Hi, the orthopaedic workshops we supply keep asking for an arm for people who don't want to depend on a battery. I'd like us to make a right forearm prosthesis with a working hand, driven by the wearer bending their own elbow. Count on 200 a year. The workshops fit and look after it themselves, so they must be able to adjust each finger and take the hand off with ordinary hand tools.

It should hold 0.5 kg in the hand and pull 110 N on a 19 mm bar with the four fingers. People want to pinch small things and also hold a key. The other hand should be able to set the wrist anywhere up to 90° either way, and it must stay there with that half kilo. The elbow has to go from straight to 120°, also when the hand is already closed round something solid, and never take more than 7 N m. Keep it under 700 g, and under 115 mm across the elbow so that it goes into a coat sleeve. It will see sweat, rain and a damp cloth.

Our reference wearer, measured over a thin stump sock: upper arm 54 mm across, elbow 58 mm wide, stump ending 104 mm from the elbow axis. The sound arm is 245 mm from elbow axis to base of hand. Every stump is different, so whatever touches it has to be made to measure while the rest stays the same. Build cost should stay below €1,000. We have a general workshop with lathes, mills, a thermoforming oven, a laminating bench and polymer printers, and the usual outside suppliers for castings, mouldings, sheet metal, springs, textiles and plating.

---

**What one elbow has to deliver**

The only source of power is the elbow, with 120° of travel and at most 7 N m. Bending it must close five digits, and must go on to its end when they are blocked. The hardest load is the bar: 110 N over four fingers is 27.5 N each. It rests about 16 mm beyond a finger's middle joint, where the tendon has a lever of 9 mm or a little more in a hook. That asks 27.5 × 16 / 9 = 49 N per tendon, or 196 N in all.

**A drum at the elbow, and when the hand closes**

A free finger needs about 20 mm of tendon to curl both joints through 78°. I lay the drive cord round a drum of 17 mm radius on the cuff, which takes up 0.3 mm per degree. The last 65° of flexion then give 19.3 mm. The first 55° only take up slack, so the wearer can reach out with an open hand.

A 25 mm drum would close the hand in less travel, but at the cord's highest pull of 306 N it asks 7.7 N m. A 12 mm drum needs only 3.7 N m, but it spreads the closing over some 95°, and the hand is then fully open only near a straight arm. At 17 mm the cord asks 306 × 0.017 = 5.2 N m, before friction in its liner.

The drum and the cord's anchor are both part of the cuff, so the cord does not slide on the drum. A hand knob turns an M4 spindle and moves the anchor by 7.5 mm either way. This shifts the closing by 25° of elbow.

**Two hinges beside the limb**

A single outer hinge would be slimmer, but the cord runs 41 mm from the middle plane and would twist it with 306 × 0.041 = 12.5 N m. Two hinges on one line share that as plain bearing load. Each has an aluminium journal of 10 mm in an acetal bush, at 306 / (10 × 8.6) = 3.6 MPa. An M4 screw clamps the journal through a steel washer onto a stainless nut in the forearm's ear, so its preload does not pass through plastic. Shoulders on the inner hinge end the swing at 0 and 120°.

The cuff's reaction falls on a foam band 34 mm high. With 5.2 N m at 78 mm above the axis it carries 67 N, or 36 kPa over 34 × 55 mm.

**Sharing the pull, and letting the elbow go on**

The cord draws a yoke that slides on two rods in the forearm. Balance bars between tendons are the usual way to share a pull. In a pinch, though, the free fingers would have to run on until they stop before thumb and index could press. I give each tendon its own slider on a short spring with 3 mm of give. After that the yoke pulls the blocked digits directly.

One larger spring in the yoke is the overload guard. It must not give below 196 N. With 2.6 mm wire, a mean diameter of 19.9 mm and 13 active coils its rate is 79,500 × 2.6⁴ / (8 × 19.9³ × 13) = 4.4 N/mm. Shortened from 111.5 to 67 mm it holds 197 N, and after 24.5 mm more it reaches 306 N. Shear is then 8 × 306 × 19.9 / (π × 2.6³) = 880 MPa, and some 1,050 MPa at the inside of the coils, so the wire is shot-peened chrome-silicon steel.

With a digit held open and the knob wound right in, the stroke to absorb is 19.3 + 7.5 = 26.8 mm. The two springs give 27.5 mm.

**Fingers and thumb**

Each finger has two moving segments, and the outer one has a fixed bend of 22°. A third joint would add a pin, a bush and a spring to every finger. Each hinge is an 8.6 mm tongue in a fork, on a 3 mm stainless pin in a brass bush. A torsion spring round the pivot opens it.

At the middle joint the tendon runs straight to its tie pin, so its lever grows from 5.3 mm in a pinch to over 9 mm in a hook. If half of 197 N reaches the index, its pad presses with 98 × 5.3 / 37 = 14 N. Half a kilo between two rubber pads needs about 5 N at a friction of 0.5.

The thumb swings through 90° in four positions, from opposite the fingertips to the side of the index. Face teeth hold it. Its tendon passes through the swing's axis, so moving the thumb hardly pulls it.

**A wrist with a hole through it**

A solid threaded stud is the simple wrist, but the tendons would have to pass round it. At 10 mm radius over a length of 25 mm, a quarter turn would pull each by 3.7 mm. I use an aluminium spigot with a 15 mm bore and lead the tendons through the middle, which keeps that change to about 1 mm.

Three nested wave washers press with 120 N. At a friction of 0.2, two faces at 12 mm radius hold 120 × 0.2 × 0.012 × 2 = 0.58 N m. Half a kilo held 35 mm off the axis asks 0.17 N m. A set screw on an acetal shoe makes up for wear.

**Twenty plastic shapes at 200 a year**

Besides a few small acetal pieces and bought washers, the arm has 20 different plastic shapes, 19 of which are the same for every wearer. At an assumed €5,000 a mould, tooling would take €475 of each arm in the first year, nearly half the cost limit. I print them in PA12 powder, which also makes the curved cord ducts inside the walls. Bearing and pin seats are reamed afterwards.

The forearm's skin is 2 mm, and 2.5 mm round the hinges. Only the socket is made to measure. It is a separate 2 mm shell held by three screws.

Turned aluminium serves the piston, sliders, journals, rods and spigot, to save mass. Hinge pins, nuts and spindle are stainless 303. Screws, inserts, washers, clips, strap and stump sock are bought.

**Cords**

The drive cord is a doubled 1.2 mm polyethylene braid. Each leg carries 153 N at the yoke, and some 20% more at the drum because of friction in the liner; it bears 1,200 N. The tendons are 1 mm braid, good for 400 N at a knot, so even one that took the whole 306 N would hold. The drive cord runs in PTFE liners through cuff and forearm, and each tendon has its own liner across the palm, where printed seats and saddles carry the bends.

**Assembly and service**

1. Fingers are pinned to the palm, and the wrist is stacked on its spigot.
2. The yoke is built under a press and laid into the forearm through a hatch. Rods, socket and hand follow.
3. The tendons are tied to the sliders in the open hatch.
4. Cuff and forearm are joined, and the cord is hooked on the tensioner with the arm straight.

For service the hatch comes off with two screws. A 2.5 mm key then shortens any tendon by up to 6 mm or lets it out by 2 mm. With the tendons untied and three collar screws out, the hand comes away.

**Check against the brief**

- 0.5 kg in the hand: missed as the arm straightens, since the hand then lets go and the yoke's catch has still to be worked out. With the elbow bent it is to be tested: the estimate is 14 N of pinch against 5 N needed.
- 110 N on the bar: to be tested. The spring holds 197 N against 196 N for the fingers alone, so whatever the thumb and the opening springs take has to come from bending the elbow a little further, at 4.4 N per millimetre of cord.
- Pinch and key hold: the thumb has a position for each; contact to be tested.
- Wrist: met, ±90° from a middle position that is turned 7° palm down. Holding 0.5 kg is to be tested, with 0.58 N m against 0.17 N m.
- Elbow from straight to 120°: met. With a blocked hand: to be tested, since 27.5 mm of give against 26.8 mm leaves only 0.7 mm for errors in the tied and trimmed cords.
- Elbow effort below 7 N m: missed when a blocked hand also lifts. The cord asks 5.2 N m; 105° of bends in the forearm's liner, at a friction of 0.1, raise that to 6.2 N m. Lifting comes on top: half a kilo 310 mm from the axis asks up to 1.5 N m, which makes 7.7 N m even before hinge friction and the arm's own weight. Before release the drum must become smaller, or the overload spring softer at the same preload.
- Below 700 g: estimated at 570 g without the yoke's catch, to be weighed with it.
- Below 115 mm across the elbow: met, 104 mm over the hinge caps.
- Reference wearer: met, with 60 mm between the elbow pads, 55 mm inside the cuff's pad, a socket bore that ends 104 mm from the elbow axis, and 245 mm to the hand.
- Made to measure: met, by the socket alone.
- Sweat, rain and cleaning: to be tested. The digits' hinges are open and drain. The overload spring is zinc-coated, not stainless, so its samples must also survive salt water.
- Adjustment and hand removal with hand tools: met, though the knots are retied by hand.
- 200 a year: not shown. No piece needs a mould, but the hours of printing and assembly for some four arms a week have still to be worked out.
- €1,000: not costed. Printing without moulds, bought hardware and a single made-to-measure piece serve it, but pieces and labour must be priced before release.

Some weak spots remain. There is no lock, so straightening the elbow lets go, and a bag cannot hang from a straight arm. A hot cup or a handrail would slip away as the wearer reaches out, so before release the yoke needs a catch, not yet in the model below, that the other hand sets and can free under full grip. A held yoke bypasses the overload spring, so the catch itself must slip once the tendons together pull 306 N. Still to be worked out are how it holds at any point of the yoke's 19.3 mm, how the other hand frees it against that pull, and what sets the force at which it slips. A finger closes only 3 mm of tendon beyond the first one that is stopped. If trials on uneven things show that this is too little, the sliders' springs need more travel. The overload spring has little fatigue margin at its full stroke and depends on its peening. A break would slacken the grip under load, so before release sample springs must survive that stroke on a rig for the arm's intended life. The comfort of 36 kPa under the cuff, or 43 kPa with the liner's friction, needs a fitting.

design.py (build123d, millimetres) builds the pieces and their assembly, and ends with product, the parts list, where each made piece names the folder of its shop programs. Its other words: bodies: what moves as one, the first standing still; joins: how the copies of a body hold; joints: a tree, each at 0 in the pose drawn; after: joints that move first; holds_by: the pair that keeps a setting, or hand, or load; lifted: off the floor for this move; flexible: thin and springy; stops: copies that meet at the end of a range; couples: gears, screws, belts and cables; followers: pushed along until they touch; springs: their two ends; cables: drawn only; order: each copy with the way it comes from, and how far; show: about six seconds of the product at work; stands: false if it is held, hung or bolted down; mounted: what a wall, door or bench holds; set: formed after fitting; slings: cloth or cord fast to two bodies; bends: pressed aside as the other moves; in_place: wound, tied or threaded where it sits; carries: the load of its use; yearly: how many are made in a year; spec: the ratings, loads, sizes and flows of such a product; turn: leaves its place by turning; drives: what moves each axis; tools: tool points with their payload. Part 1 of 3:

FILE: design.py
"""Right forearm prosthesis, driven by the wearer's elbow.

A drive cord hangs on the carriage of the cuff's tensioner. Bending the elbow lays it round a drum on the
cuff, and so draws back a yoke in the forearm. The yoke pulls the five tendons through trim screws and short
springs, which share out the grip. The wearer's effort sets the grip until one preloaded spring in the yoke
gives, and lets the elbow bend on. A torsion spring in each hinge opens the hand again.
"""
import math
from bisect import bisect
from collections import namedtuple
from itertools import accumulate

from build123d import *


ELBOW_HEIGHT = 31.4
CUFF_LEAN = 20
FOREARM_RISE = 10
WRIST_ROLL = -7
ELBOW_RANGE = (-80, 40)  # straight to 120 degrees of flexion
GRIP_RANGE = (-25, 40)  # the last 65 degrees of flexion close the hand
WRIST_RANGE = (-90, 90)
SWING_RANGE = (-30, 60)  # thumb opposed to thumb lateral
CORD_RATIO = 1.2  # 17 mm on the drum against mean levers of 8.6 mm at the knuckle and 6.2 mm at the middle joint
OPENS, CLOSES = (CORD_RATIO * a for a in GRIP_RANGE)

# Sizes in common
WALL, SKIN = 2.5, 2
GAP = 0.4  # between printed faces that move
LEAD_IN, CHAMFER = 0.3, 0.5
FAR = 60  # a cut that runs right through
PIN_D, PIN_SEAT_D = 3, 2.97  # the digits' pins, pressed in
CLEARANCE = {2.5: 2.9, 3: 3.4, 4: 4.5}
PITCH = {1.6: 0.35, 2.5: 0.45, 3: 0.5, 4: 0.7}
HEX_KEY = {2.5: 1.5, 3: 2, 4: 2.5}
BUTTON_HEAD = {2.5: (4.7, 1.4), 3: (5.7, 1.65), 4: (7.6, 2.2)}  # ISO 7380
CAP_HEAD = {3: (5.5, 3, 2.5)}  # ISO 4762, with its key
SUNK_HEAD = 2.24  # ISO 10642, in diameters
INSERT_L = {2.5: 4, 3: 4, 4: 6}
CORD_D, CORD_HOLE_D, DRIVE_CORD_D = 1, 2, 1.2
LINER_D, LINER_SEAT_D = 3.5, 3.9  # the liner of the doubled drive cord
BRANCH_D, BRANCH_SEAT_D = 2.4, 2.7  # the liner of one tendon

# Elbow hinge; Y sizes are from the arm's middle plane
OUTER, INNER = 1, -1
BOSS_R = 18
EAR_Y, BOSS_Y, EYE_Y, EYE_TOP_Y = 31.5, 37.5, 43.9, 49
SEAT_WASHER = (20, 6.4, 1.2)  # the journal clamps it on the nut's barrel, metal on metal
NUT_FLANGE, NUT_D, NUT_PRESS = (20, 1), 10, 0.06  # the ear lies between this flange and the seat washer
NUT_H = BOSS_Y - SEAT_WASHER[2] - EAR_Y
ELBOW_PAD_D, ELBOW_PAD_T = 24, 1.5  # over each nut, at the elbow's bony knobs
THRUST_D, THRUST_BORE, THRUST_T = 16, 10.2, 0.5
HUB_R, HUB_L, HUB_PLAY = 9, 8.6, 0.2
HUB_Y = BOSS_Y + THRUST_T + HUB_PLAY
ELBOW_BUSH_D, ELBOW_BUSH_BORE, ELBOW_BUSH_PRESS = 12, 10, 0.08
# An M4 screw at 2 N m sets the journal on the washer with 2.5 kN; 1.1 kN keeps that seat shut under the cord's greatest pull
JOURNAL_L, JOURNAL_PLAY, JOURNAL_HEAD, ELBOW_SCREW = 10, 0.15, (15, 2), (4, 18)
NUT_RECESS, NUT_RECESS_PLAY = (6.3, 1), 0.06  # takes the journal's pilot
JOURNAL_PILOT = (NUT_RECESS[0] - NUT_RECESS_PLAY, SEAT_WASHER[2] + NUT_RECESS[1] - 0.1)
EYE_R, EYE_ROUND = 16.5, 3.5
GUARD_AT, GUARD_R = (-8, 13), 8  # the lobe that shields the cord
CAP_R, CAP_H, CAP_RIM = 12.5, 2.8, 0.9
CAP_SEAT_R, CAP_LIP, CAP_BARB, CAP_ARM_T = 10, 0.8, 0.6, 1.3
CAP_RELEASE, CAP_NOTCH = 30, (4, 0.6)  # the barb's back slopes, so that a blade in the notch lifts the cap off
CAP_ARMS, CAP_ARM_ARC, CAP_ROOT_ARC = 3, 100, 22
STOP_BLOCK = (-70, 50)  # on the forearm's inner boss

# The drum is part of the cuff, as the cord's anchor is, so the cord never slides on it
CORD_R, CORD_GROOVE = 17, 2.8
CORD_Y = (HUB_Y + EYE_Y) / 2
TAKE_UP = math.radians(CORD_R)  # of cord, for each degree of the elbow

# Torsion springs: wire, coil radius, pitch, wound angle as drawn, legs, angle to which it unwinds when free
Coil = namedtuple("Coil", "wire radius pitch angle first last free")
KNUCKLE_PRELOAD, MIDDLE_PRELOAD = 28, 15  # degrees, at the open stop; both hinges of a finger close together, at 1 to 3 N in its tendon
KNUCKLE_COIL = Coil(0.7, 4, 0.75, 5 * 360 - OPENS, 8.5, 6, 5 * 360 - KNUCKLE_PRELOAD)
MIDDLE_COIL = Coil(0.65, 4, 0.75, 4 * 360 - OPENS, 8.5, 6, 4 * 360 - MIDDLE_PRELOAD)

# Cuff: X forward, Z up the arm, from the elbow pivot
CUFF_X, CUFF_R, CUFF_FLARE = -4.5, 33, 2
CUFF_BORE_R = CUFF_R - WALL
CUFF_WAIST, CUFF_ENDS = (58, 86), (34, 106)
CUFF_OUTLINE = [(-46, 47), (-24, 40), (-17, 40), (-12, 47), (40, 47), (40, 95), (-6, 95), (-46, 105)]
WINDOW, WINDOW_ROUND, WINDOW_TILT = [(8, 20), (9, 53), (50, 70), (50, 20)], 9, 8  # the crook of the elbow
# Struts: height, back, front, from Y, to Y, fullness
OUTER_STRUT = [(9, -9, 12, -47.5, -44.5, 5), (22, -12, 15, -51.5, -43.5, 5), (35, -11, 15, -49, -38.5, 4), (47, -17, 17, -46, -27, 3.5), (60, -17, 22, -45, -24, 3), (75, -14, 19, -40, -24, 2.5), (88, -9, 7, -31, -26, 2.5)]
INNER_STRUT = [(9, -9, 12, 44.5, 47.5, 5), (22, -13, 13, 43, 51.5, 5), (35, -14, 11, 36, 46, 4), (47, -19, 9, 26, 40, 3.5), (56, -17, 9, 24, 35, 3), (66, -10, 6, 26, 31, 2.5)]
DUCT_X, DUCT_BEND, DUCT_MOUTH_Z, DUCT_LINER_Z, DUCT_RIB_D = -14, 18, 39, 27, 7
PAD_T, PAD_BAND, PAD_FLAP_Z, PAD_FLAP_ARC = 3, (61, 95), 48, 56  # the band lines the whole front, which takes the grip's reaction
SLIT_AT, SLIT_ARC = 164, 20  # the cuff opens here
STRAP_W, STRAP_T, STRAP_Z = 25, 1.2, 74  # 25 mm webbing
STRAP_END, STRAP_TAIL, STRAP_RIVET_AT = 60, 80, 69  # 50 mm of hook lie on the loop
STRAP_BED, STRAP_PULL_L, STRAP_PULL_LIFT = (58, 90), 11, 25  # the tail ends in a free tab, within the other hand's reach
TAB_END, TAB_SEWN, TAB_RIVET_AT = 211, 195, 202
RIVET_D, RIVET_WALL, RIVET_FLANGE_D, RIVET_ROLL_D, RIVET_PITCH, RIVET_SUNK = 3, 0.5, 4.5, 4.2, 12, 0.8  # DIN 7340
RIVET_WASHER = (7, 3.2, 0.5)  # ISO 7089 M3, under both ends of each rivet
RIVET_GRIP = WALL - RIVET_SUNK + STRAP_T + 2 * RIVET_WASHER[2]
BUCKLE_WIRE, BUCKLE_W, BUCKLE_H, BUCKLE_BEND, BUCKLE_AT, BUCKLE_R = 2, 10, 32, 3, 172, 35.2

# Tensioner: along its axis, forward from the elbow pivot
POD_Y, POD_Z = -33, 64
POD = [(-2, -39, -26, 57, 73, 2.2, 64), (10, -44, -19, 51, 79, 2.4, 64), (22, -47, -11, 50, 81, 2.5, 65), (33, -47, -17, 51, 78, 2.3, 64)]
POD_R, ROOM_R, ROOM_BACK, LID_BACK, ROOM_FRONT, LID_FRONT = 12.8, 10.8, 18.5, 33, 44.5, 50
FUNNEL_R, FUNNEL_END = 9.9, DUCT_X + DUCT_BEND
LID_PILOT_R, LID_PILOT_L = 11.7, 1.5
LID_SCREW_R, LID_SCREWS, LID_EAR_R, LID_EAR_T, LID_BOSS_L = 14.5, (57, 257), 3.4, 2.5, 11  # the screws are not opposite, so the lid fits one way only
KEY_D, KEY_AT = 2.6, 270
KNOB_D, KNOB_L, KNOB_BORE_L, KNOB_SCREW_Z = 18, 6, 4.5, 2.7
SPINDLE_D, SPINDLE_PLAY, SPINDLE_BACK, SPINDLE_FLAT = 4, 0.05, 19, 0.5
SPINDLE_PILOT_D, SPINDLE_PILOT_L = 3, 2  # leads the thread into the carriage
COLLAR_SEAT, SPINDLE_COLLAR = 47.5, (8, 2)
WASHER_D, WASHER_BORE, WASHER_T = 9, 4.3, 0.8  # M4 washers
KNOB_BACK = COLLAR_SEAT + WASHER_T + SPINDLE_COLLAR[1]
SPINDLE_FLAT_BACK = KNOB_BACK + 1
CLIP_GROOVE_D, CLIP_D, CLIP_T, CLIP_GROOVE_W = 3.2, 7, 0.6, 0.7  # DIN 6799
CLIP_PLAY = 0.3
CLIP_BACK = ROOM_FRONT - CLIP_PLAY - CLIP_GROOVE_W
THREAD_FRONT = CLIP_BACK - 0.5
CARRIAGE_D, CARRIAGE_L, CARRIAGE_RECESS, CARRIAGE_TRAVEL, KEYWAY_D = 21, 11, 1.5, 15, 3.2
CARRIAGE_BACK = ROOM_BACK + CARRIAGE_TRAVEL / 2
BIGHT_R, BIGHT_W, BIGHT_DEPTH, BIGHT_MOUTH_D, BIGHT_CONE, BIGHT_SLOTS = 6, 3, 4, 5, 140, (90, 270)  # the groove in which the cord's bight hangs

# Forearm: X from the elbow pivot, then from Y, to Y, bottom, top, fullness, widest line
FOREARM = [
    (-6, -43, 36, -32, 41, (3.2, 2.1), -10),
    (17, -44, 36, -34, 40, (3.1, 2), -10),
    (31, -43, 35.5, -31, 36, (2.7, 2), -7),
    (45, -39, 34, -28, 32, (2.3, 2), -3),
    (70, -34, 31, -28, 30, (2.1, 2), -1),
    (94, -31, 30, -29, 29, (2.1, 2.1), -1),
    (120, -29, 29, -30, 30, (2.2, 2.2), 0),
    (165, -28, 28, -30, 30, (2.2, 2.2), 0),
    (195, -27, 27, -28, 29, (2.1, 2.1), 0),
    (220, -25, 25, -25, 26, (2, 2), 0),
]
BRIM_LIP = [(42, -19, 19, 14, 33, 2.6, 22), (51, -19, 19, 14, 33, 2.6, 22), (64, -14, 14, 14, 28, 2.2, 21)]
RIDGE_X, RIDGE_R, RIDGE_D, RIDGE_ARC = 96, 28.6, 3.6, 38
BRIM = [(-20, -50), (16, -50), (11, -30), (-2, -17), (-2, 12), (3, 30), (26, 28), (43, 24), (47, 50), (-20, 50)]
INNER_BRIM = [(-20, 19), (29, 19), (44, 34), (44, 50), (-20, 50)]  # lower, to clear the inside of the arm
BRIM_ROUND = 5
FOREARM_WALLS = [WALL if row[0] < 60 else SKIN for row in FOREARM]  # thicker where the hinge's ears stand
BULKHEAD_X, BULKHEAD_T, FAIRLEAD_D = 216.5, 3, 13  # a rounded eye keeps the tendons off the spigot
BAY_ROLL, YOKE_ASIDE = math.degrees(math.atan2(CORD_R, CORD_Y)), 9  # the yoke lies toward the cord's duct, the hatch opposite
BRACKET_X, BRACKET_EDGE, RIB_T, DUCT_BOSS_D, DUCT_BOSS_X = (114.5, 118), 4.5, 2, 8, 120  # carries the guide rods and the duct's end
BRACKET_WINDOW_D, BRACKET_WINDOWS = 11, [(-10.5, 8), (-10.5, -9)]
LINER_X, LINER_KNEES, LINER_BEND, LINER_PIPE_D = 10, (20, (55, 32.3), (94, 26.2), 113), 18, 6.4  # the duct follows the socket and turns in to the yoke
HATCH_X, HATCH_Y, HATCH_ROUND, HATCH_PLAY = (109, 211), 14.5, 5, 0.3  # on the inner side, over the trim screws
HATCH_SCREWS, HATCH_BOSS, HATCH_PILOT_L = [(114.5, 29.2), (205.5, 26.2)], (8, 4), 1  # X and height of each head
HATCH_TAB = (17, 11, 4.5)

# Yoke: Z from its back toward the wrist, X toward the hatch
YOKE_OPEN_X, YOKE_BORE, YOKE_BORE_L, YOKE_WALL, YOKE_LIP, YOKE_MOUTH_D = 144, 23.4, 69, 1.4, 2.5, 15
YOKE_X = YOKE_OPEN_X + TAKE_UP * GRIP_RANGE[0]
ROD_D, ROD_X, ROD_Y, ROD_PLAY, ROD_BOSS, ROD_LUG = 4, (112, 219), 16.5, 0.2, (6.4, 2.5), (7.2, 10)
ROD_CLIP_X = BRACKET_X[1] + ROD_PLAY
PLATE_T, PLATE_BORE, PLATE_ROUND = 2.5, 6, 2
PLATE_HALF = [(30.5, 3.5), (11, 20.5), (3.5, 20.5), (3.5, 13), (-3.5, 13), (-3.5, 18), (-9.5, 18), (-13, 14.5)]  # notched for the rods
PLATE_OUTLINE = PLATE_HALF + [(x, -y) for x, y in reversed(PLATE_HALF)]
PLATE_SCREWS, PLATE_BOSS, PLATE_INSERT_L = [(26.5, 0), (-8.5, 13.5), (-8.5, -13.5)], (7.2, 9), 6
# Each tendon has a slider on a trim screw. The screw's head lies against the plate, so that trimming leaves its spring's preload as it is
SLIDER_R, SLIDER_STEP = 18, 31
SLIDER_AT = {name: k * SLIDER_STEP for name, k in (("Index", 1), ("Middle", 2), ("Ring", -1), ("Little", -2), ("Thumb", 0))}
SLIDER_SQUARE, SLIDER_NOSE, SLIDER_EYE, SLIDER_EYE_D = (5, 17), (4, 7), 2.8, 1.6  # across and long
SLIDER_L, SLIDER_THREAD_L, SLIDER_HOLE_L = SLIDER_SQUARE[1] + SLIDER_NOSE[1], 13.5, 15
TRIM_SCREW, TRIM_WASHER, TRIM_TAKE_UP = (3, 35), (9, 3.2, 0.8), 6  # a tendon can be shortened by 6 mm and let out by 2 mm
SLIDER_GIVE, SPRING_SEAT, BLOCK_FRONT = 3, 22.8, 25.3  # the washer lands on the block before the spring is solid
BLOCK_R, BLOCK_ARC, TROUGH_R, TROUGH_FRONT = 22.4, 77, 19.5, 51
TRIM_HEAD_L = CAP_HEAD[TRIM_SCREW[0]][1]
SPRING_FOOT = TRIM_HEAD_L + TRIM_WASHER[2]
# Piston and slider together give 27.5 mm; a digit held open with the knob wound in asks for 26.8 mm
PISTON_GIVE, PISTON_FLANGE, PISTON_CUP_D, PISTON_FLOOR = 24.5, (YOKE_BORE - GAP, 2), 9.5, 2.5
PISTON_L = YOKE_BORE_L - PISTON_GIVE
PLUNGER_STEM, PLUNGER_HEAD, PLUNGER_BORE = (5.6, 11.5), (6.8, 3), 2.6
# Compression springs: wire, outside diameter, active coils, free and fitted length
Spring = namedtuple("Spring", "wire outer coils free fitted")
OVERLOAD_SPRING = Spring(2.6, 22.5, 13, 111.5, YOKE_BORE_L - PISTON_FLANGE[1])  # shot-peened chrome-silicon wire: 197 N as fitted, 306 N at the piston's stop
GRIP_SPRING = Spring(1.1, 6, 11, 22, SPRING_SEAT - SPRING_FOOT)  # 30 to 60 N
THUMB_SPRING = GRIP_SPRING._replace(wire=0.8, coils=8)  # 10 to 19 N, so that thumb and index give alike in a pinch
SLACK_SPRING = Spring(0.4, 6.7, 17, 46, PLUNGER_STEM[1])  # 1 to 2 N keep the cord taut while the hand is open

# Socket, for a stump to the middle of the forearm: its bore as X, half width, bottom and top, then the length of its round end
STUMP, STUMP_END_L = [(5, 29.2, -26.5, 28), (18, 29, -25.5, 28), (31, 28.7, -24.3, 27.6), (45, 28, -22.8, 26.8), (58, 26.3, -21.8, 25), (69, 24.8, -21.2, 23.4), (80, 23.3, -20.5, 21.8)], 24
SOCKET_T = 2
SOCKET_BRIM = [(13, -40), (13, -2), (37, 16), (48, 17), (48, 40)]
SOCKET_ROUND = 7
SOCKET_SCREWS = [(23, 153, 34.3), (92, 240, 29.6), (74, 28, 31)]  # X, angle from the top toward the outer side, radius of the head
SOCKET_PAD_D, SOCKET_PAD_T, SOCKET_INSERT_L, PIMPLE_H = 9, 3.2, 3, 0.7
# Limb sleeve: radii up the arm, then sections round the elbow by their back, front and half width
SLEEVE_ARM = [(111, 28), (104, 29), (95, 27.2), (84, 27.2), (71, 27.2), (58, 27.2)]
SLEEVE_BEND = [((-38, 39), (20, 55), 27.5), ((-31, 19), (30, 46), 28.5), ((-21, 0), (36, 38), 29), ((-6, -17), (39, 32), 29), ((15, -25), (42, 28), 28.5), ((35, -23.5), (48, 26), 27.8)]
SLEEVE_T, SLEEVE_END_T = 1, 3  # its gel lining thickens toward the stump's end

# Wrist: X from the elbow pivot
COLLAR_X, HAND_X = 220, 245
COLLAR_BACK_R, COLLAR_FRONT_R, COLLAR_EDGE = 25.5, 23, 1.2
COLLAR_RIB_AT, COLLAR_RIB = 125, (18, 3, 0.7)
NOSE_R, NOSE_L, NOSE_BORE, NOSE_PLAY = 20, 13, 31, 0.2
COLLAR_SCREW_X, COLLAR_SCREWS, COLLAR_SCREW_R = 228.5, (82, 202, 322), 24
HUB_BACK_X, WRIST_HUB_R, FRICTION_X = 226, 14, 240.5
FRICTION_D, FRICTION_BORE, FRICTION_T = 28, 20.2, 1
SPIGOT_D, SPIGOT_BORE, SPIGOT_PLAY, FLANGE_D, PILOT_D, PILOT_L = 20, 15, 0.1, 39, 19, 3
FLANGE_X = FRICTION_X + FRICTION_T
FLANGE_SCREW_R, FLANGE_SCREWS = 15, (60, 180, 300)
STOP_PIN_R, STOP_PIN_L, STOP_PIN_OUT, STOP_GROOVE = 16.3, 10, 4.5, (4.6, 4)
STOP_PIN_D, STOP_PIN_SEAT_D = 4, 3.97  # ISO 2338
SHOE_X, SHOE_AT, SHOE_D, SHOE_L, SHOE_SCREW_L, SHOE_INSERT_R = 237, 232, 4.6, 5, 8, 22.5  # a set screw on a shoe tightens the wrist from outside
SHIM_T = 0.5  # DIN 988
WAVE_BORE, WAVE_T, WAVE_H, WAVES = 20.3, 0.3, 0.9, 3  # nested, 40 N each
WAVE_X = HUB_BACK_X - SHIM_T - WAVE_H - (WAVES - 1) * WAVE_T
CIRCLIP_T, CIRCLIP_GROOVE_D, CIRCLIP_GROOVE_W = 1.2, 19, 1.3  # DIN 471
CIRCLIP_B, CIRCLIP_LUG, CIRCLIP_GAP, CIRCLIP_HOLE = 2.6, 4, 3.6, 2
CIRCLIP_X = WAVE_X - SHIM_T - CIRCLIP_T
SPIGOT_END_X = CIRCLIP_X - 2

# Palm: X from its base, then back, palm side, little finger's edge, thumb's edge, fullness, widest line
PALM = [
    (0, -20, 20, -22, 22, 2, 0),
    (5, -19, 21, -27, 29, 2.2, 1),
    (11, -17, 22, -32, 38, 2.5, 2),
    (22, -16, 23, -37, 42, 2.6, 2),
    (41, -15, 19, -40, 40, 2.7, 1),
    (57, -14, 15, -39, 42, 2.9, 1),
    (69, -12, 12, -37, 44, 3.2, 3),
    (81, -11, 9, -31, 42, 3.6, 3),
]
KNUCKLE_EDGE = [(66, 52), (76, 39), (72, 25), (79, 15), (76, 2), (73, -3), (76, -11), (73, -21), (69, -25), (70, -33), (58, -44)]
KNUCKLE_RIDGES = [
    [(48, -14, -12, -12, -7, 2), (62, -14, -9, -16, -3, 2), (78, -12.5, -8, -17, -2, 2)],
    [(56, -10.5, -8, 27, 32, 2), (66, -11.5, -6, 24, 38, 2.3), (78, -11.5, -4, 24, 41.5, 3)],
]
THENAR = [(2, 6, 15, 11, 19, 2), (7, 5, 26, 15, 36, 2.3), (13, 4, 31, 17, 42, 2.6), (22, 4, 32, 19, 43, 2.8), (33, 3, 24, 20, 41, 2.2), (47, 2, 13, 24, 33, 2)]
PALM_ROOM, ROOM_SKEW, LEDGE_W, LEDGE_T = (8.5, 53.5), 5, 2.5, 1.6  # its front wall follows the knuckles
FUNNEL_L, BRANCH_R, BRANCH_X, BRANCH_HUB_X, BRANCH_SEAT_L, BRANCH_BOSS_D = 7, 3.2, 10, 14, 5, 6
BRANCH_AT = {"Thumb": 36, "Index": 108, "Middle": 180, "Little": 252, "Ring": 324}
BRANCH_BEND, BRANCH_KNEES = 15, {"Thumb": (12, 4), "Index": (6, 6), "Middle": (3, 3), "Little": (6.5, 6.5), "Ring": (2, 2)}  # from each end of a liner
# Grooved saddles take the tendons' side pull off the liners; the other two liners bend within their seats
SADDLED, SADDLE_W, SADDLE_FOOT = ("Thumb", "Index", "Little"), 5, 3
COVER_AT, COVER_SLOPE = (32, 15.5, 0), 13
COVER_OUTLINE, COVER_NOSE = [(-9, 26), (-18, 16), (-18, -17), (18, -19), (18, 26)], 5  # clipped where the heel falls away; its nose carries the pad over the front of the palm
COVER_SCREWS = [(-7.5, 21), (-13.5, -12.5), (13.5, 21), (13.5, -14.5)]
COVER_ROUND, COVER_PLAY, COVER_SCREW_H, POST_D, POST_L = 4, 0.3, 2.4, 7, 6
PALM_PAD, PALM_PAD_AT, PALM_PAD_H, PALM_PAD_T, PALM_PAD_ROUND = (33, 27), (6.5, 3.2), 4, 2, 3

# Digit hinge: X along the inner link, Y toward the palm side, Z along the pin
HEAD_R, TONGUE_R, TONGUE_W, NECK_L, SHOULDER_X = 7.8, 5.8, 8.6, 10, 5.9
FORK_W = TONGUE_W + 2 * GAP
# A tendon's lips in the fork and in the next link, each by its distance from the pin and its offset, and the radius of its bed in the tongue
Lead = namedtuple("Lead", "fork link bed runs")
CORD_RUN, LIP_R = 2, 2.5  # a finger's tendon runs beside the springs' pockets
TIE_AT, TIE_POCKET, TIE_FLOOR = (16, 0.5), (9, 3), 2.6
KNUCKLE_LEAD = Lead((9.5, 6.6), (11.5, 5.2), 5.3, (CORD_RUN,))  # in a pinch 1.5 times the middle joint's lever, so that the finger does not buckle
MIDDLE_LEAD = Lead((11.5, 3), TIE_AT, 3.3, (CORD_RUN,))  # straight to the tie pin: the lever grows from 5.3 mm in a pinch to over 9 mm in a hook
THUMB_LEAD = Lead((8.5, 4.7), (8.5, 4.7), 5.7, (-2.4, 2.4))  # crossed twice, for the same stroke as a finger
COIL_POCKET_D, ARBOR_D, LEG_SLOT, LEG_SWING = 9.6, 6.8, 1.2, (132, 248)
COIL_Z = 0.5 - TONGUE_W / 2
BUSH_D, BUSH_BORE, BUSH_L, BUSH_PRESS = 4.5, 3.1, 9, 0.04  # seated through the tongue's whole width
DIGIT_PIN_L, PIN_KNURL_L = 15, 2.5
PULL_THREAD, PULL_THREAD_L, PULL_HOLE_L = 1.6, 3, 4.5  # a screw in the pin's knurled end draws it out
FACET, BELLY_FACET, TIP_BEND, TIP_BELLY = 3.5, 2, 22, 5.5
TIP_PAD, TIP_PAD_T, TIP_PAD_ROUND, TIP_PAD_SUNK, TIP_PAD_BACK = (13, 7), 1.5, 2, 0.5, 6.3
TIE_PIN_D, TIE_PIN_SEAT_D, TIE_PIN_L, TIE_PIN_Z = 2.5, 2.47, 10, -3.3  # ISO 2338: the steel pin that a tendon is tied round
# Two fingers share each knuckle pin: its middle, and the roll and splay of its axis
KNUCKLE_AXES = [((68.5, -1, 22), -3, 3), ((63.5, 1, -20.5), 4, 1)]
KNUCKLE_CURL, KNUCKLE_PITCH = 28, 21
KNUCKLE_PIN_L = KNUCKLE_PITCH + DIGIT_PIN_L
# Digits: knuckle pin and the side on it, width, the three lengths, angle of the middle joint
Digit = namedtuple("Digit", "pin side width inner outer tip curl")
FINGERS = {
    "Index": Digit(0, 1, 15, 31, 28, 16, 30),
    "Middle": Digit(0, -1, 16, 37, 23, 16, 32),
    "Ring": Digit(1, 1, 16, 30, 21, 15, 42),
    "Little": Digit(1, -1, 15, 26, 21, 15, 38),
}
THUMB = Digit(None, 0, 18, 19, 29, 21, 30)
THUMB_AT, THUMB_ROLL, THUMB_RISE, THUMB_ROOT_X = (22, 21, 32), 30, 64, 5
THUMB_NOSE_R, THUMB_PAD, THUMB_PAD_WRAP = 7, (12, 10), 105  # the pad runs along the belly and round the tip
THUMB_TIE, THUMB_TIE_Z, THUMB_TURN = (-14, 7.6), -2, (16, 2.5)
TURN_WINDOW, KNOCK_OUT_D = [(17.3, 0.4), (21, 0.4), (27, 8), (17.3, 8)], 2  # the tendon is led round the turn pin here
BARREL_R, BARREL_L, LUG_L, FAN_X, FAN_ARC, FAN_ROUND, FEED_SLANT = 9.5, 18, 9, (6, 11.5), 106, 4, 15
SWING_PILOT_D, SWING_PILOT_L, SWING_KEY_R, SWING_KEY_ARC = 9, 4, 6.3, 40
TEETH, TOOTH_R, TOOTH_W, TOOTH_H = 12, 7.2, (2.8, 0.8), 0.6  # face teeth index the thumb every 30 degrees, and slip at about 1 N m
THUMB_WASHER = (12, 4.3, 1)  # ISO 7093 M4
DISC_D, DISC_BORE, DISC_T, DISC_H, DISCS = 10, 4.2, 0.4, 0.59, 5  # in series, pressed down from 0.7 high: 110 N, and 190 N over a tooth

# Frames
ELBOW = Pos(0, 0, ELBOW_HEIGHT)
CUFF = ELBOW * Rot(0, -CUFF_LEAN, 0)
FORE = ELBOW * Rot(0, -FOREARM_RISE, 0)
HAND = FORE * Pos(HAND_X, 0, 0) * Rot(WRIST_ROLL, 0, 0)
ALONG = Location(Plane((0, 0, 0), x_dir=(0, 0, 1), z_dir=(1, 0, 0)))  # Z along the link, X up
POD_AXIS = Pos(0, POD_Y, POD_Z) * ALONG
BAY = Rot(BAY_ROLL, 0, 0)  # Y toward the hatch
YOKE_AXIS = BAY * Pos(0, -YOKE_ASIDE, 0) * ALONG * Rot(0, 0, -90)
COVER_SEAT = Pos(COVER_AT) * Rot(0, 0, -COVER_SLOPE) * Rot(-90, 0, 0)
SWING = Pos(THUMB_AT) * Rot(THUMB_ROLL, 0, 0)
THUMB_HINGE = Pos(THUMB_ROOT_X, 0, 0) * Rot(0, 0, THUMB_RISE) * Pos(THUMB.inner, 0, 0) * Rot(180, 0, 0)
FLIP = Rot(180, 0, 0)
UP = (Align.CENTER, Align.CENTER, Align.MIN)


# Sculpted bodies
def section(x, y0, y1, z0, z1, fullness, mid):
    """The outline across X at x, widest at height mid. Fullness, above and below: 2 is an ellipse, 6 nearly square."""
    y, half, edges = (y0 + y1) / 2, (y1 - y0) / 2, []
    for high, power in zip((z1 - mid, z0 - mid), fullness):
        turns = [k * math.pi / 400 for k in range(401)]
        rise = [abs(math.sin(t)) ** (2 / power) if 0 < k < 400 else 0 for k, t in enumerate(turns)]
        fine = [Vector(x, y + half * math.copysign(abs(math.cos(t)) ** (2 / power), math.cos(t)), mid + high * r) for t, r in zip(turns, rise)]
        run = [0, *accumulate((b - a).length for a, b in zip(fine, fine[1:]))]
        spots = [(bisect(run, s := run[-1] * k / 12) - 1, s) for k in range(1, 12)]
        points = [fine[0], *(fine[i] + (fine[i + 1] - fine[i]) * ((s - run[i]) / (run[i + 1] - run[i])) for i, s in spots), fine[-1]]
        ways = [Vector(0, 0, way * high).normalized() * (run[-1] / 12) for way in (1, -1)]
        edges.append(Edge.make_spline(points, ways, parameters=list(range(13)), scale=False))
    return Wire(edges)


def even(rows, count=20):
    """Rows at even steps, on curves that pass through the given ones and never overshoot them."""
    flat = [(*r[:5], *(r[5] if isinstance(r[5], tuple) else (r[5], r[5])), r[6]) for r in rows]
    steps = [math.hypot(b[0] - a[0], max(abs(v - u) for u, v in zip(a[1:5], b[1:5]))) for a, b in zip(flat, flat[1:])]
    rates = [[(v - u) / h for u, v in zip(a, b)] for a, b, h in zip(flat, flat[1:], steps)]
    slopes = [rates[0], *([2 * p * q / (p + q) if p * q > 0 else 0 for p, q in zip(a, b)] for a, b in zip(rates, rates[1:])), rates[-1]]
    out = []
    for i in range(count):
        s, k = i * sum(steps) / (count - 1), 0
        while k < len(steps) - 1 and s > steps[k]:
            s, k = s - steps[k], k + 1
        t, h = s / steps[k], steps[k]
        r = [(1 + 2 * t) * (1 - t) ** 2 * a + t * (1 - t) ** 2 * h * p + t * t * (3 - 2 * t) * b + t * t * (t - 1) * h * q for a, b, p, q in zip(flat[k], flat[k + 1], slopes[k], slopes[k + 1])]
        out.append((*r[:5], (r[5], r[6]), r[7]))
    return out


def body(rows, wall=0.0, at=Plane.XY):
    """A smooth solid along X through the rows; with a wall, or one for each row, the room inside it."""
    rows = [(*r[:6], r[6] if len(r) > 6 else (r[3] + r[4]) / 2) for r in rows]
    if wall:
        near = [(rows[max(k - 1, 0)], rows[min(k + 1, len(rows) - 1)]) for k in range(len(rows))]
        walls = wall if isinstance(wall, list) else [wall] * len(rows)
        rows = [(r[0], *(r[i] + t * math.hypot(1, (b[i] - a[i]) / (b[0] - a[0])) * (1 if i % 2 else -1) for i in range(1, 5)), *r[5:]) for r, (a, b), t in zip(rows, near, walls)]
    return Solid.make_loft([at * section(*r) for r in even(rows)])


# Features in common
def polar(radius, angle):
    return radius * math.cos(math.radians(angle)), radius * math.sin(math.radians(angle))


def half_angle(d, radius):
    """Half the angle that a pin of diameter d takes up at that radius."""
    return math.degrees(math.asin(d / 2 / radius))


def sector(inner, outer, start, end):
    with BuildSketch() as sketch:
        with BuildLine():
            rim = CenterArc((0, 0), outer, start, end - start)
            if inner:
                root = CenterArc((0, 0), inner, start, end - start)
                Line(rim @ 0, root @ 0)
                Line(rim @ 1, root @ 1)
            else:
                Polyline(rim @ 0, (0, 0), rim @ 1)
        make_face()
    return sketch.sketch


def outline(corners, radius=0):
    with BuildSketch() as sketch:
        Polygon(*corners, align=None)
        if radius:
            fillet(sketch.vertices(), radius)
    return sketch.sketch


def prism(sketch, low, high, place=Location()):
    """The sketch extruded along the Z of place."""
    with BuildPart() as part:
        extrude(Pos(0, 0, low) * sketch, amount=high - low, dir=(0, 0, 1))
    return place * part.part


def turned(profile, place=Location()):
    """The profile of (radius, height) revolved about the Z of place."""
    with BuildPart() as part:
        with BuildSketch(Plane.XZ):
            Polygon(*profile, align=None)
        revolve(axis=Axis.Z)
    return place * part.part


def rod(d, low, high, place=Location(), bore=0):
    return turned([(bore / 2, low), (d / 2, low), (d / 2, high), (bore / 2, high)], place)


def cut(*tools):
    for tool in tools:
        add(tool, mode=Mode.SUBTRACT)


def seat(d, depth, place):
    """A hole with a lead-in, down from the origin of place."""
    return turned([(0, -depth), (d / 2, -depth), (d / 2, -LEAD_IN), (d / 2 + LEAD_IN, 0), (d / 2 + LEAD_IN, LEAD_IN), (0, LEAD_IN)], place)


def blind_seat(d, length, place):
    """A pin's seat, up from its floor at the origin of place; past the pin's end a lead-in widens it."""
    return turned([(0, 0), (d / 2, 0), (d / 2, length - 2 * LEAD_IN), (d / 2 + LEAD_IN, length), (d / 2 + LEAD_IN, FAR), (0, FAR)], place)


def countersink(d, depth, place, above=3):
    """The hole for an ISO 10642 screw whose head ends at the origin of place."""
    head, hole = SUNK_HEAD * d / 2, CLEARANCE[d] / 2
    return turned([(0, -depth), (hole, -depth), (hole, hole - head), (head + 0.1, 0.1), (head + 0.1, above), (0, above)], place)


def beside(side, y=0):
    """On the elbow's axis: Z points away from the limb on that side."""
    return Pos(0, -side * y, 0) * Rot(side * 90, 0, 0)


def radial(along, angle, radius):
    """On a round piece about Z: the new Z points outward."""
    return Rot(0, 0, angle) * Pos(radius, 0, along) * Rot(0, 90, 0)


def pipe(path, d):
    with BuildPart() as part:
        with BuildSketch(Plane(path @ 0, z_dir=path % 0)):
            Circle(d / 2)
        sweep(path=path)
    return part.part


def coil_ends(coil):
    """Where the wire enters and leaves the coil, and its heading there."""
    way, rise = math.copysign(1, coil.pitch), abs(coil.pitch) / 360
    return [(Vector(*polar(coil.radius, way * a), rise * a), Vector(polar(1, way * (a + 90)))) for a in (0, coil.angle)]


def torsion_spring(coil):
    (start, inward), (end, outward) = coil_ends(coil)
    with BuildPart() as spring:
        with BuildLine():
            Helix(abs(coil.pitch), end.Z, coil.radius, lefthand=coil.pitch < 0)
        with BuildSketch(Plane(start, z_dir=inward)):
            Circle(coil.wire / 2)
        sweep(is_frenet=True)
        first, last = spring.faces().filter_by(GeomType.PLANE).sort_by(Axis.Z)
        extrude(first, amount=coil.first, dir=-inward)
        extrude(last, amount=coil.last, dir=outward)
    return spring.part


# Cuff and tensioner
FORE_IN_CUFF = CUFF.inverse() * FORE
ARM_AXIS = Pos(CUFF_X, 0, 0)
LID_SCREW_PLACES = [Pos(*polar(LID_SCREW_R, a), LID_BACK) for a in LID_SCREWS]
RIVET_HEIGHTS = (STRAP_Z - RIVET_PITCH / 2, STRAP_Z + RIVET_PITCH / 2)
STRAP_RIVETS, TAB_RIVETS = ([radial(z, angle, CUFF_BORE_R + RIVET_SUNK - RIVET_WASHER[2]) for z in RIVET_HEIGHTS] for angle in (STRAP_RIVET_AT, TAB_RIVET_AT))
OUTER_WASHERS = [place * Pos(0, 0, RIVET_GRIP - RIVET_WASHER[2]) for place in STRAP_RIVETS + TAB_RIVETS]


def cuff_duct(low):
    """The cord's way from the tensioner down the outer strut."""
    with BuildLine() as way:
        bend = JernArc((0, 0), (-1, 0), DUCT_BEND, 90)
        Line(bend @ 1, (-DUCT_BEND, low - POD_Z))
    return Pos(FUNNEL_END, -CORD_Y, POD_Z) * beside(OUTER) * way.wire()


def hinge_eye(side):
    with BuildPart() as eye:
        with BuildSketch():
            Circle(EYE_R)
            reach, angle = math.hypot(*GUARD_AT), side * math.degrees(math.atan2(GUARD_AT[1], GUARD_AT[0]))
            spread = math.degrees(math.acos((EYE_R - GUARD_R) / reach))
            centre = Vector(polar(reach, angle))
            with Locations(centre):
                Circle(GUARD_R)
            Polygon(polar(EYE_R, angle - spread), centre + polar(GUARD_R, angle - spread), centre + polar(GUARD_R, angle + spread), polar(EYE_R, angle + spread), align=None)
        extrude(amount=EYE_TOP_Y - EYE_Y)
        fillet(eye.edges().group_by(Axis.Z)[-1], EYE_ROUND)
    return beside(side, EYE_Y) * eye.part


def make_cuff():
    upward = Plane((0, 0, 0), x_dir=(0, 0, 1), z_dir=(0, 1, 0))
    with BuildPart() as cuff:
        with BuildSketch(Plane.XZ.shift_origin((CUFF_X, 0, 0))):
            with BuildLine():
                waist = Line(*((CUFF_R, z) for z in CUFF_WAIST))
                low = TangentArc(waist @ 0, (CUFF_R + 2 * CUFF_FLARE, CUFF_ENDS[0]), tangent=(0, -1))
                high = TangentArc(waist @ 1, (CUFF_R + CUFF_FLARE, CUFF_ENDS[1]), tangent=(0, 1))
                Polyline(low @ 1, *((0, z) for z in CUFF_ENDS), high @ 1)
            make_face()
        revolve(axis=Axis((CUFF_X, 0, 0), (0, 0, 1)))
        add(prism(outline(CUFF_OUTLINE, 4), -FAR, FAR, beside(OUTER)), mode=Mode.INTERSECT)
        cut(prism(outline(WINDOW, WINDOW_ROUND), -FAR, FAR, Rot(WINDOW_TILT, 0, 0) * beside(OUTER)))
        add(prism(sector(CUFF_BORE_R - 1, CUFF_R, *STRAP_BED), STRAP_Z - STRAP_W / 2 - 1, CUFF_WAIST[1] - 1, ARM_AXIS))
        add(body(OUTER_STRUT, at=upward))
        add(body(INNER_STRUT, at=upward))
        add(body(POD))
        add(pipe(cuff_duct(DUCT_MOUTH_Z), DUCT_RIB_D))
        for place in LID_SCREW_PLACES:
            add(turned([(0, -LID_BOSS_L), (LID_EAR_R / 3, -LID_BOSS_L), (LID_EAR_R, -LID_BOSS_L / 2), (LID_EAR_R, 0), (0, 0)], POD_AXIS * place))
        # The arm's room, the slit and the rivets' holes
        cut(rod(2 * CUFF_BORE_R, 0, CUFF_ENDS[1], ARM_AXIS))
        cut(prism(sector(0, FAR, SLIT_AT - SLIT_ARC / 2, SLIT_AT + SLIT_ARC / 2), *CUFF_ENDS, ARM_AXIS))
        for place in STRAP_RIVETS + TAB_RIVETS:
            cut(rod(RIVET_D + 0.3, 0, 2 * WALL, ARM_AXIS * place), rod(RIVET_WASHER[0] + GAP, -WALL, RIVET_WASHER[2], ARM_AXIS * place))
        # Tensioner room with its key, funnel and duct
        cut(rod(2 * ROOM_R, ROOM_BACK, LID_BACK, POD_AXIS))
        add(rod(KEY_D, ROOM_BACK, LID_BACK, POD_AXIS * Pos(polar(ROOM_R, KEY_AT))))
        cut(seat(2 * LID_PILOT_R + GAP, LID_PILOT_L + GAP / 2, POD_AXIS * Pos(0, 0, LID_BACK)))
        with BuildSketch(Plane(POD_AXIS).offset(ROOM_BACK)):
            Circle(FUNNEL_R)
        with BuildSketch(Plane(Pos(FUNNEL_END, -CORD_Y, POD_Z) * ALONG)):
            Circle(CORD_GROOVE / 2)
        loft(mode=Mode.SUBTRACT)
        cut(pipe(cuff_duct(DUCT_LINER_Z), LINER_SEAT_D))
        cut(*(seat(3.5, INSERT_L[2.5] + 1.5, POD_AXIS * place) for place in LID_SCREW_PLACES))
        # Hinge eyes: the outer one carries the drum, the inner one a plain hub
        cut(rod(2 * (BOSS_R + 2 * GAP), -EYE_Y, EYE_Y, beside(OUTER)))
        bed, low, high = CORD_R - DRIVE_CORD_D / 2, CORD_Y - CORD_GROOVE / 2, CORD_Y + CORD_GROOVE / 2
        add(turned([(0, HUB_Y), (BOSS_R, HUB_Y), (BOSS_R, low - LEAD_IN), (bed, low), (bed, high), (BOSS_R, high + LEAD_IN), (BOSS_R, EYE_Y), (0, EYE_Y)], beside(OUTER)))
        add(turned([(0, HUB_Y), (HUB_R - LEAD_IN, HUB_Y), (HUB_R, HUB_Y + LEAD_IN), (HUB_R, EYE_Y), (0, EYE_Y)], beside(INNER)))
        for side in (OUTER, INNER):
            floor, lip = HUB_Y + HUB_L, EYE_TOP_Y - CAP_LIP
            add(hinge_eye(side))
            groove = CAP_SEAT_R + CAP_BARB + GAP / 2
            cut(turned([(0, floor), (groove, floor), (groove, lip), (CAP_SEAT_R, lip), (CAP_SEAT_R, EYE_TOP_Y - LEAD_IN), (CAP_SEAT_R + LEAD_IN, EYE_TOP_Y), (0, EYE_TOP_Y)], beside(side)))
            with Locations(beside(side, EYE_TOP_Y) * Pos(0, -side * (CAP_R + 1))):
                Box(CAP_NOTCH[0], CAP_NOTCH[0], 2 * CAP_NOTCH[1], mode=Mode.SUBTRACT)
            cut(seat(ELBOW_BUSH_D, HUB_L, beside(side, floor)))
        # The shoulder that ends the elbow's swing
        shoulder = sector(HUB_R - 1, EYE_R, STOP_BLOCK[1] + ELBOW_RANGE[1], 360 + STOP_BLOCK[0] + ELBOW_RANGE[0])
        add(prism(shoulder, -EYE_Y, -HUB_Y - LEAD_IN, FORE_IN_CUFF * beside(OUTER)))
    return cuff.part


def make_tensioner_lid():
    neck = KNOB_D / 2
    with BuildPart() as lid:
        with BuildSketch(Plane.XZ) as profile:
            Polygon((0, LID_BACK), (POD_R, LID_BACK), (POD_R, ROOM_FRONT + 2), (neck, ROOM_FRONT + 2), (neck, LID_FRONT), (0, LID_FRONT), align=None)
            fillet(profile.vertices().group_by(Axis.X)[-1].sort_by(Axis.Y)[-1], 3.5)
        revolve(axis=Axis.Z)
        add(rod(2 * LID_PILOT_R, LID_BACK - LID_PILOT_L, LID_BACK))
        for place in LID_SCREW_PLACES:
            add(rod(2 * LID_EAR_R, 0, LID_EAR_T, place))
            cut(rod(CLEARANCE[2.5], 0, LID_EAR_T, place), rod(BUTTON_HEAD[2.5][0] + GAP, LID_EAR_T, FAR, place))
        cut(rod(2 * ROOM_R, LID_BACK - LID_PILOT_L, ROOM_FRONT))
        add(rod(KEY_D, LID_BACK, ROOM_FRONT - 1, Pos(polar(ROOM_R, KEY_AT))))
        cut(rod(SPINDLE_D, ROOM_FRONT, LID_FRONT), seat(WASHER_D + GAP, LID_FRONT - COLLAR_SEAT, Pos(0, 0, LID_FRONT)))
    return lid.part


def make_knob():
    with BuildPart() as knob:
        Cylinder(KNOB_D / 2, KNOB_L, align=UP)
        chamfer(knob.edges().filter_by(GeomType.CIRCLE), CHAMFER)
        cut(seat(SPINDLE_D, KNOB_BORE_L, FLIP), rod(3, -KNOB_D / 2, 0, radial(KNOB_SCREW_Z, 0, KNOB_D / 2)))
    return knob.part


def make_spindle():
    journal, collar_back, top = SPINDLE_D - SPINDLE_PLAY, KNOB_BACK - SPINDLE_COLLAR[1], KNOB_BACK + KNOB_BORE_L - LEAD_IN
    with BuildPart() as spindle:
        add(rod(SPINDLE_D, SPINDLE_BACK, THREAD_FRONT))
        add(rod(journal, THREAD_FRONT, top))
        chamfer(spindle.edges().filter_by(GeomType.CIRCLE).sort_by(Axis.Z)[-1], CHAMFER)
        add(rod(SPINDLE_PILOT_D, SPINDLE_BACK - SPINDLE_PILOT_L, SPINDLE_BACK))
        add(rod(SPINDLE_COLLAR[0], collar_back, KNOB_BACK))
        cut(rod(2 * SPINDLE_D, CLIP_BACK, CLIP_BACK + CLIP_GROOVE_W, bore=CLIP_GROOVE_D))
        with Locations((SPINDLE_D / 2 - SPINDLE_FLAT, 0, SPINDLE_FLAT_BACK)):  # the set screw's flat
            Box(SPINDLE_D, SPINDLE_D, KNOB_L, align=(Align.MIN, Align.CENTER, Align.MIN), mode=Mode.SUBTRACT)
    return spindle.part

def make_carriage():
    floor, mouth = CARRIAGE_L - BIGHT_DEPTH, BIGHT_MOUTH_D / 2
    with BuildPart() as carriage:
        with BuildSketch():
            Circle(CARRIAGE_D / 2)
            Circle(SPINDLE_D / 2, mode=Mode.SUBTRACT)
            with Locations((-ROOM_R, 0)):
                Circle(KEYWAY_D / 2, mode=Mode.SUBTRACT)
            with PolarLocations(2 * BIGHT_R, len(BIGHT_SLOTS), BIGHT_SLOTS[0]):  # open to the rim, so that the cord hooks on
                SlotCenterToCenter(2 * BIGHT_R, BIGHT_W, mode=Mode.SUBTRACT)
        extrude(amount=CARRIAGE_L)
        cut(rod(2 * BIGHT_R + BIGHT_W, CARRIAGE_L - CARRIAGE_RECESS, CARRIAGE_L), rod(2 * BIGHT_R + BIGHT_W, floor, CARRIAGE_L, bore=2 * BIGHT_R - BIGHT_W))
        cut(*(turned([(0, floor - mouth / math.tan(math.radians(BIGHT_CONE / 2))), (mouth, floor), (mouth, CARRIAGE_L), (0, CARRIAGE_L)], Pos(polar(BIGHT_R, a))) for a in BIGHT_SLOTS))
    return carriage.part


def make_cuff_pad():
    start, end, inner = SLIT_AT + SLIT_ARC / 2, SLIT_AT + 360 - SLIT_ARC / 2, CUFF_BORE_R - PAD_T
    with BuildPart() as pad:
        add(prism(sector(inner, CUFF_BORE_R, start, end), *PAD_BAND))
        add(prism(sector(inner, CUFF_BORE_R, start, start + PAD_FLAP_ARC), PAD_FLAP_Z, PAD_BAND[0]))
    return pad.part


def webbing(bar, under, over, rivets, pull=0):
    """Webbing folded round one bar of the buckle; under and over are the angles at which its two layers end."""
    centre = (Rot(0, 0, BUCKLE_AT) * Pos(BUCKLE_R, bar * BUCKLE_W / 2)).position
    fold = math.degrees(math.atan2(centre.Y, centre.X))
    with BuildPart() as band:
        with BuildSketch(Plane.XY.offset(STRAP_Z)):
            add(sector(CUFF_R, CUFF_R + STRAP_T, *sorted((fold, under))))
            add(sector(CUFF_R + STRAP_T, CUFF_R + 2 * STRAP_T, *sorted((fold, over))))
            if pull:
                with Locations(Rot(0, 0, over + 1) * Pos(CUFF_R + 1.5 * STRAP_T, 0) * Rot(0, 0, STRAP_PULL_LIFT - 90)):
                    Rectangle(pull, STRAP_T, align=(Align.MIN, Align.CENTER))
            with Locations(centre):
                Circle(BUCKLE_WIRE / 2 + STRAP_T)
                Circle(BUCKLE_WIRE / 2, mode=Mode.SUBTRACT)
        extrude(amount=STRAP_W / 2, both=True)
        cut(*(rod(RIVET_D, 0, RIVET_GRIP, place) for place in rivets))
    return band.part


def make_strap():
    return webbing(-1, STRAP_END, STRAP_TAIL, STRAP_RIVETS, STRAP_PULL_L)


def make_buckle_tab():
    return webbing(1, TAB_END, TAB_SEWN, TAB_RIVETS)


def make_buckle():
    x, y = BUCKLE_H / 2, BUCKLE_W / 2
    with BuildPart() as buckle:
        with BuildLine() as wire:
            FilletPolyline((GAP / 2, -y), (x, -y), (x, y), (-x, y), (-x, -y), (-GAP / 2, -y), radius=BUCKLE_BEND)
        with BuildSketch(Plane(wire.line @ 0, z_dir=wire.line % 0)):
            Circle(BUCKLE_WIRE / 2)
        sweep()
    return buckle.part


# Elbow
def make_elbow_nut():
    with BuildPart() as nut:
        Cylinder(NUT_FLANGE[0] / 2, NUT_FLANGE[1], align=UP)
        Cylinder((NUT_D + NUT_PRESS) / 2, NUT_H, align=UP)
        chamfer(nut.edges().sort_by(Axis.Z)[-1], LEAD_IN)
        Hole(ELBOW_SCREW[0] / 2)
        cut(rod(NUT_RECESS[0], NUT_H - NUT_RECESS[1], NUT_H))
    return nut.part


def make_elbow_journal():
    top = JOURNAL_L + JOURNAL_HEAD[1]
    with BuildPart() as journal:
        add(rod(JOURNAL_PILOT[0], -JOURNAL_PILOT[1], 0))
        chamfer(journal.edges().sort_by(Axis.Z)[0], LEAD_IN)
        add(rod(ELBOW_BUSH_BORE - JOURNAL_PLAY, 0, JOURNAL_L))
        add(rod(JOURNAL_HEAD[0], JOURNAL_L, top))
        chamfer(journal.edges().filter_by(GeomType.CIRCLE).filter_by_position(Axis.Z, -0.1, 0.1).sort_by(SortBy.RADIUS)[-1], LEAD_IN)
        cut(countersink(ELBOW_SCREW[0], ELBOW_SCREW[1], Pos(0, 0, top)))
    return journal.part


def make_elbow_pad():
    with BuildPart() as pad:
        Cylinder(ELBOW_PAD_D / 2, ELBOW_PAD_T, align=UP)
    return pad.part


def make_elbow_bush():
    with BuildPart() as bush:
        Cylinder((ELBOW_BUSH_D + ELBOW_BUSH_PRESS) / 2, HUB_L, align=UP)
        chamfer(bush.edges().sort_by(Axis.Z)[-1], LEAD_IN)
        Hole(ELBOW_BUSH_BORE / 2)
    return bush.part


def make_elbow_cap():
    outside = CAP_SEAT_R - 0.1
    inside, foot = outside - CAP_ARM_T, HUB_Y + HUB_L - EYE_TOP_Y + 0.1
    with BuildPart() as cap:
        with BuildSketch(Plane.XZ):
            with BuildLine():
                Polyline((0, CAP_H), (0, 0), (CAP_R, 0), (CAP_R, CAP_RIM))
                TangentArc((0, CAP_H), (CAP_R, CAP_RIM), tangent=(1, 0))
            make_face()
        revolve(axis=Axis.Z)
        cut(rod(JOURNAL_HEAD[0] + 1, 0, 1), rod(2 * (CAP_SEAT_R + CAP_BARB), 0, 0.5))
        # Three curved spring arms, each with a barb at its free end
        for k in range(CAP_ARMS):
            start = k * 360 / CAP_ARMS
            add(prism(sector(inside, outside, start, start + CAP_ROOT_ARC), 0, 0.5))
            add(prism(sector(inside, outside, start, start + CAP_ARM_ARC), foot, 0))
            with BuildSketch(Plane.XZ.rotated((0, 0, start + CAP_ARM_ARC - CAP_ROOT_ARC))):
                back = [(r, -CAP_LIP - (r - CAP_SEAT_R) * math.tan(math.radians(CAP_RELEASE))) for r in (CAP_SEAT_R + CAP_BARB, outside)]
                Polygon((inside, foot), (outside, foot), (back[0][0], back[0][1] - 0.2), *back, (inside, back[1][1]), align=None)
            revolve(axis=Axis.Z, revolution_arc=CAP_ROOT_ARC)
    return cap.part


# Forearm and socket
def stump(out):
    """The rows of the socket's bore, grown by out."""
    x, half, bottom, top = STUMP[-1]
    mid, high = (top + bottom) / 2, (top - bottom) / 2 + out
    rows = [(at, across + out, low - out, up + out) for at, across, low, up in STUMP]
    rows += [(x + (STUMP_END_L + out) * s, (half + out) * c, mid - high * c, mid + high * c) for c, s in (polar(1, a) for a in range(21, 90, 21))]
    return [(at, -across, across, low, up, 2) for at, across, low, up in rows]


def ovals(rings):
    """A smooth solid through oval sections."""
    wires = []
    for back, front, half in rings:
        points = [(back + front) / 2 + (front - back) * (c / 2) + Vector(0, half * s, 0) for c, s in (polar(1, t) for t in range(0, 360, 30))]
        ring = Edge.make_spline(points, periodic=True, parameters=list(range(13)))
        wires.append(Wire([ring.trim(q / 4, (q + 1) / 4) for q in range(4)]))
    return Solid.make_loft(wires)


SOCKET_SCREW_HEADS = [ALONG * radial(*screw) for screw in SOCKET_SCREWS]
SOCKET_SCREW_PLACES = [head * Pos(0, 0, -SOCKET_PAD_T) for head in SOCKET_SCREW_HEADS]
COLLAR_SCREW_PLACES = [radial(COLLAR_SCREW_X, a, COLLAR_SCREW_R) for a in COLLAR_SCREWS]
NOSE_INSERT = Pos(0, 0, NOSE_R - COLLAR_SCREW_R - NOSE_PLAY)
LINER_PLANE = BAY * FLIP
LINER_WAY = [*((x, math.hypot(CORD_R, CORD_Y)) for x in (LINER_X, LINER_KNEES[0])), *LINER_KNEES[1:-1], *((x, YOKE_ASIDE) for x in (LINER_KNEES[-1], DUCT_BOSS_X))]
HATCH_SCREW_HEADS = [BAY * Pos(at) * Rot(-90, 0, 0) for at in HATCH_SCREWS]
HATCH_SEATS = [head * Pos(0, 0, -HATCH_BOSS[1]) for head in HATCH_SCREW_HEADS]
ROD_PLACES = [Pos(0, side * ROD_Y) for side in (1, -1)]


def forearm_duct(past=0):
    """The cord's way from under the drum to the yoke."""
    with BuildLine() as way:
        FilletPolyline(Vector(LINER_WAY[0]) - (past, 0), *LINER_WAY[1:-1], Vector(LINER_WAY[-1]) + (past, 0), radius=LINER_BEND)
    return LINER_PLANE * way.wire()


def hatch_window(inset=0):
    back, front = HATCH_X[0] + inset, HATCH_X[1] - inset
    return prism(outline([(back, HATCH_Y), (front, HATCH_Y), (front, FAR), (back, FAR)], HATCH_ROUND), -FAR, FAR, BAY)


def hatch_tabs(top):
    """One under each end of the hatch, reaching in from the shell."""
    length, width, thick = HATCH_TAB
    with BuildSketch() as tab:
        RectangleRounded(length, width, width / 3)
    return [prism(tab.sketch, -thick, top, place * Pos(side * (length - HATCH_BOSS[0] - 3) / 2, 0)) for place, side in zip(HATCH_SEATS, (-1, 1))]


def make_forearm_shell():
    recess, r, tip = BOSS_R + 2 * GAP, SOCKET_PAD_D / 2, COLLAR_X + NOSE_L
    with BuildPart() as room:
        add(body(FOREARM, FOREARM_WALLS))
        split(bisect_by=Plane.YZ.offset(BULKHEAD_X), keep=Keep.BOTTOM)
        cut(*(rod(SOCKET_PAD_D, 0, FAR, place) for place in SOCKET_SCREW_PLACES), rod(2 * (recess + WALL), EAR_Y, FAR, beside(OUTER)))
        # The rods' bracket, the web that ties it and the duct to the wall, and the hatch's tabs
        cut(prism(outline([(BRACKET_EDGE, -FAR), (BRACKET_EDGE, FAR), (-FAR, FAR), (-FAR, -FAR)]), *BRACKET_X, YOKE_AXIS))
        web = [*LINER_WAY[2:-1], (BRACKET_X[0] + 1, YOKE_ASIDE), (BRACKET_X[0] + 1, FAR), (LINER_WAY[2][0], FAR)]
        cut(prism(outline(web), -RIB_T / 2, RIB_T / 2, LINER_PLANE), *hatch_tabs(FAR))
    with BuildPart() as window:
        add(hatch_window())
        cut(*hatch_tabs(HATCH_PILOT_L))
    with BuildPart() as shell:
        add(body(FOREARM))
        add(body(BRIM_LIP))
        add(turned([(0, -WALL), (r + 2.5, -WALL), (r, PIMPLE_H), (0, PIMPLE_H)], SOCKET_SCREW_HEADS[-1]))
        with BuildSketch(Plane(Rot(-RIDGE_ARC, 0, 0) * beside(OUTER))):
            with Locations((RIDGE_X, RIDGE_R)):
                Circle(RIDGE_D / 2)
        revolve(axis=Axis.X, revolution_arc=2 * RIDGE_ARC)
        cut(prism(outline(BRIM, BRIM_ROUND), -FAR, FAR, beside(OUTER)), prism(outline(INNER_BRIM, BRIM_ROUND), -FAR, 0, beside(OUTER)), room.part)
        add(pipe(forearm_duct(), LINER_PIPE_D))
        # Hinge ears, recessed for the nut's flange and the seat washer
        cut(rod(2 * recess, BOSS_Y, FAR, beside(OUTER)))
        for side in (OUTER, INNER):
            add(rod(2 * BOSS_R, EAR_Y, BOSS_Y, beside(side)))
            cut(rod(NUT_FLANGE[0] + GAP, 0, EAR_Y + NUT_FLANGE[1], beside(side)), rod(SEAT_WASHER[0] + GAP, BOSS_Y - SEAT_WASHER[2], BOSS_Y, beside(side)))
            cut(seat(NUT_D, NUT_H, beside(side, EAR_Y + NUT_FLANGE[1]) * FLIP))
        add(prism(sector(SEAT_WASHER[0] / 2 + GAP, BOSS_R, *STOP_BLOCK), GAP - EYE_Y, -BOSS_Y, beside(OUTER)))
        cut(*(countersink(3, SOCKET_PAD_T + 1, head, above=FAR) for head in SOCKET_SCREW_HEADS))
        # The hatch's opening, and the seats of its two bosses
        cut(window.part)
        for place in HATCH_SEATS:
            cut(seat(HATCH_BOSS[0] + GAP, HATCH_PILOT_L, place * Pos(0, 0, HATCH_PILOT_L)), rod(4, -HATCH_TAB[2], 0, place))
        # The nose that carries the collar, and the tendons' eye
        add(turned([(0, COLLAR_X), (NOSE_R, COLLAR_X), (NOSE_R, tip - 1), (NOSE_R - 1, tip), (0, tip)], ALONG))
        cut(seat(NOSE_BORE, tip - BULKHEAD_X - BULKHEAD_T, ALONG * Pos(0, 0, tip)), rod(FAIRLEAD_D, BULKHEAD_X, tip, ALONG))
        fillet([edge for edge in shell.edges().filter_by(GeomType.CIRCLE) if math.isclose(edge.radius, FAIRLEAD_D / 2)], BULKHEAD_T / 2 - 0.1)
        cut(*(rod(4, NOSE_BORE / 2 - NOSE_R - 1, 1, ALONG * place * NOSE_INSERT) for place in COLLAR_SCREW_PLACES))
        # The rods' seats and the cord's duct
        for place in (YOKE_AXIS * at for at in ROD_PLACES):
            mouth = BULKHEAD_X - ROD_BOSS[1]
            add(rod(ROD_BOSS[0], mouth, BULKHEAD_X, place))
            cut(*(seat(ROD_D + ROD_PLAY, end - start, place * Pos(0, 0, start) * FLIP) for start, end in (BRACKET_X, (mouth, ROD_X[1]))))
        add(rod(DUCT_BOSS_D, BRACKET_X[1], DUCT_BOSS_X, YOKE_AXIS))
        cut(pipe(forearm_duct(LINER_X / 2), LINER_SEAT_D), *(rod(BRACKET_WINDOW_D, *BRACKET_X, YOKE_AXIS * Pos(at)) for at in BRACKET_WINDOWS))
    return shell.part
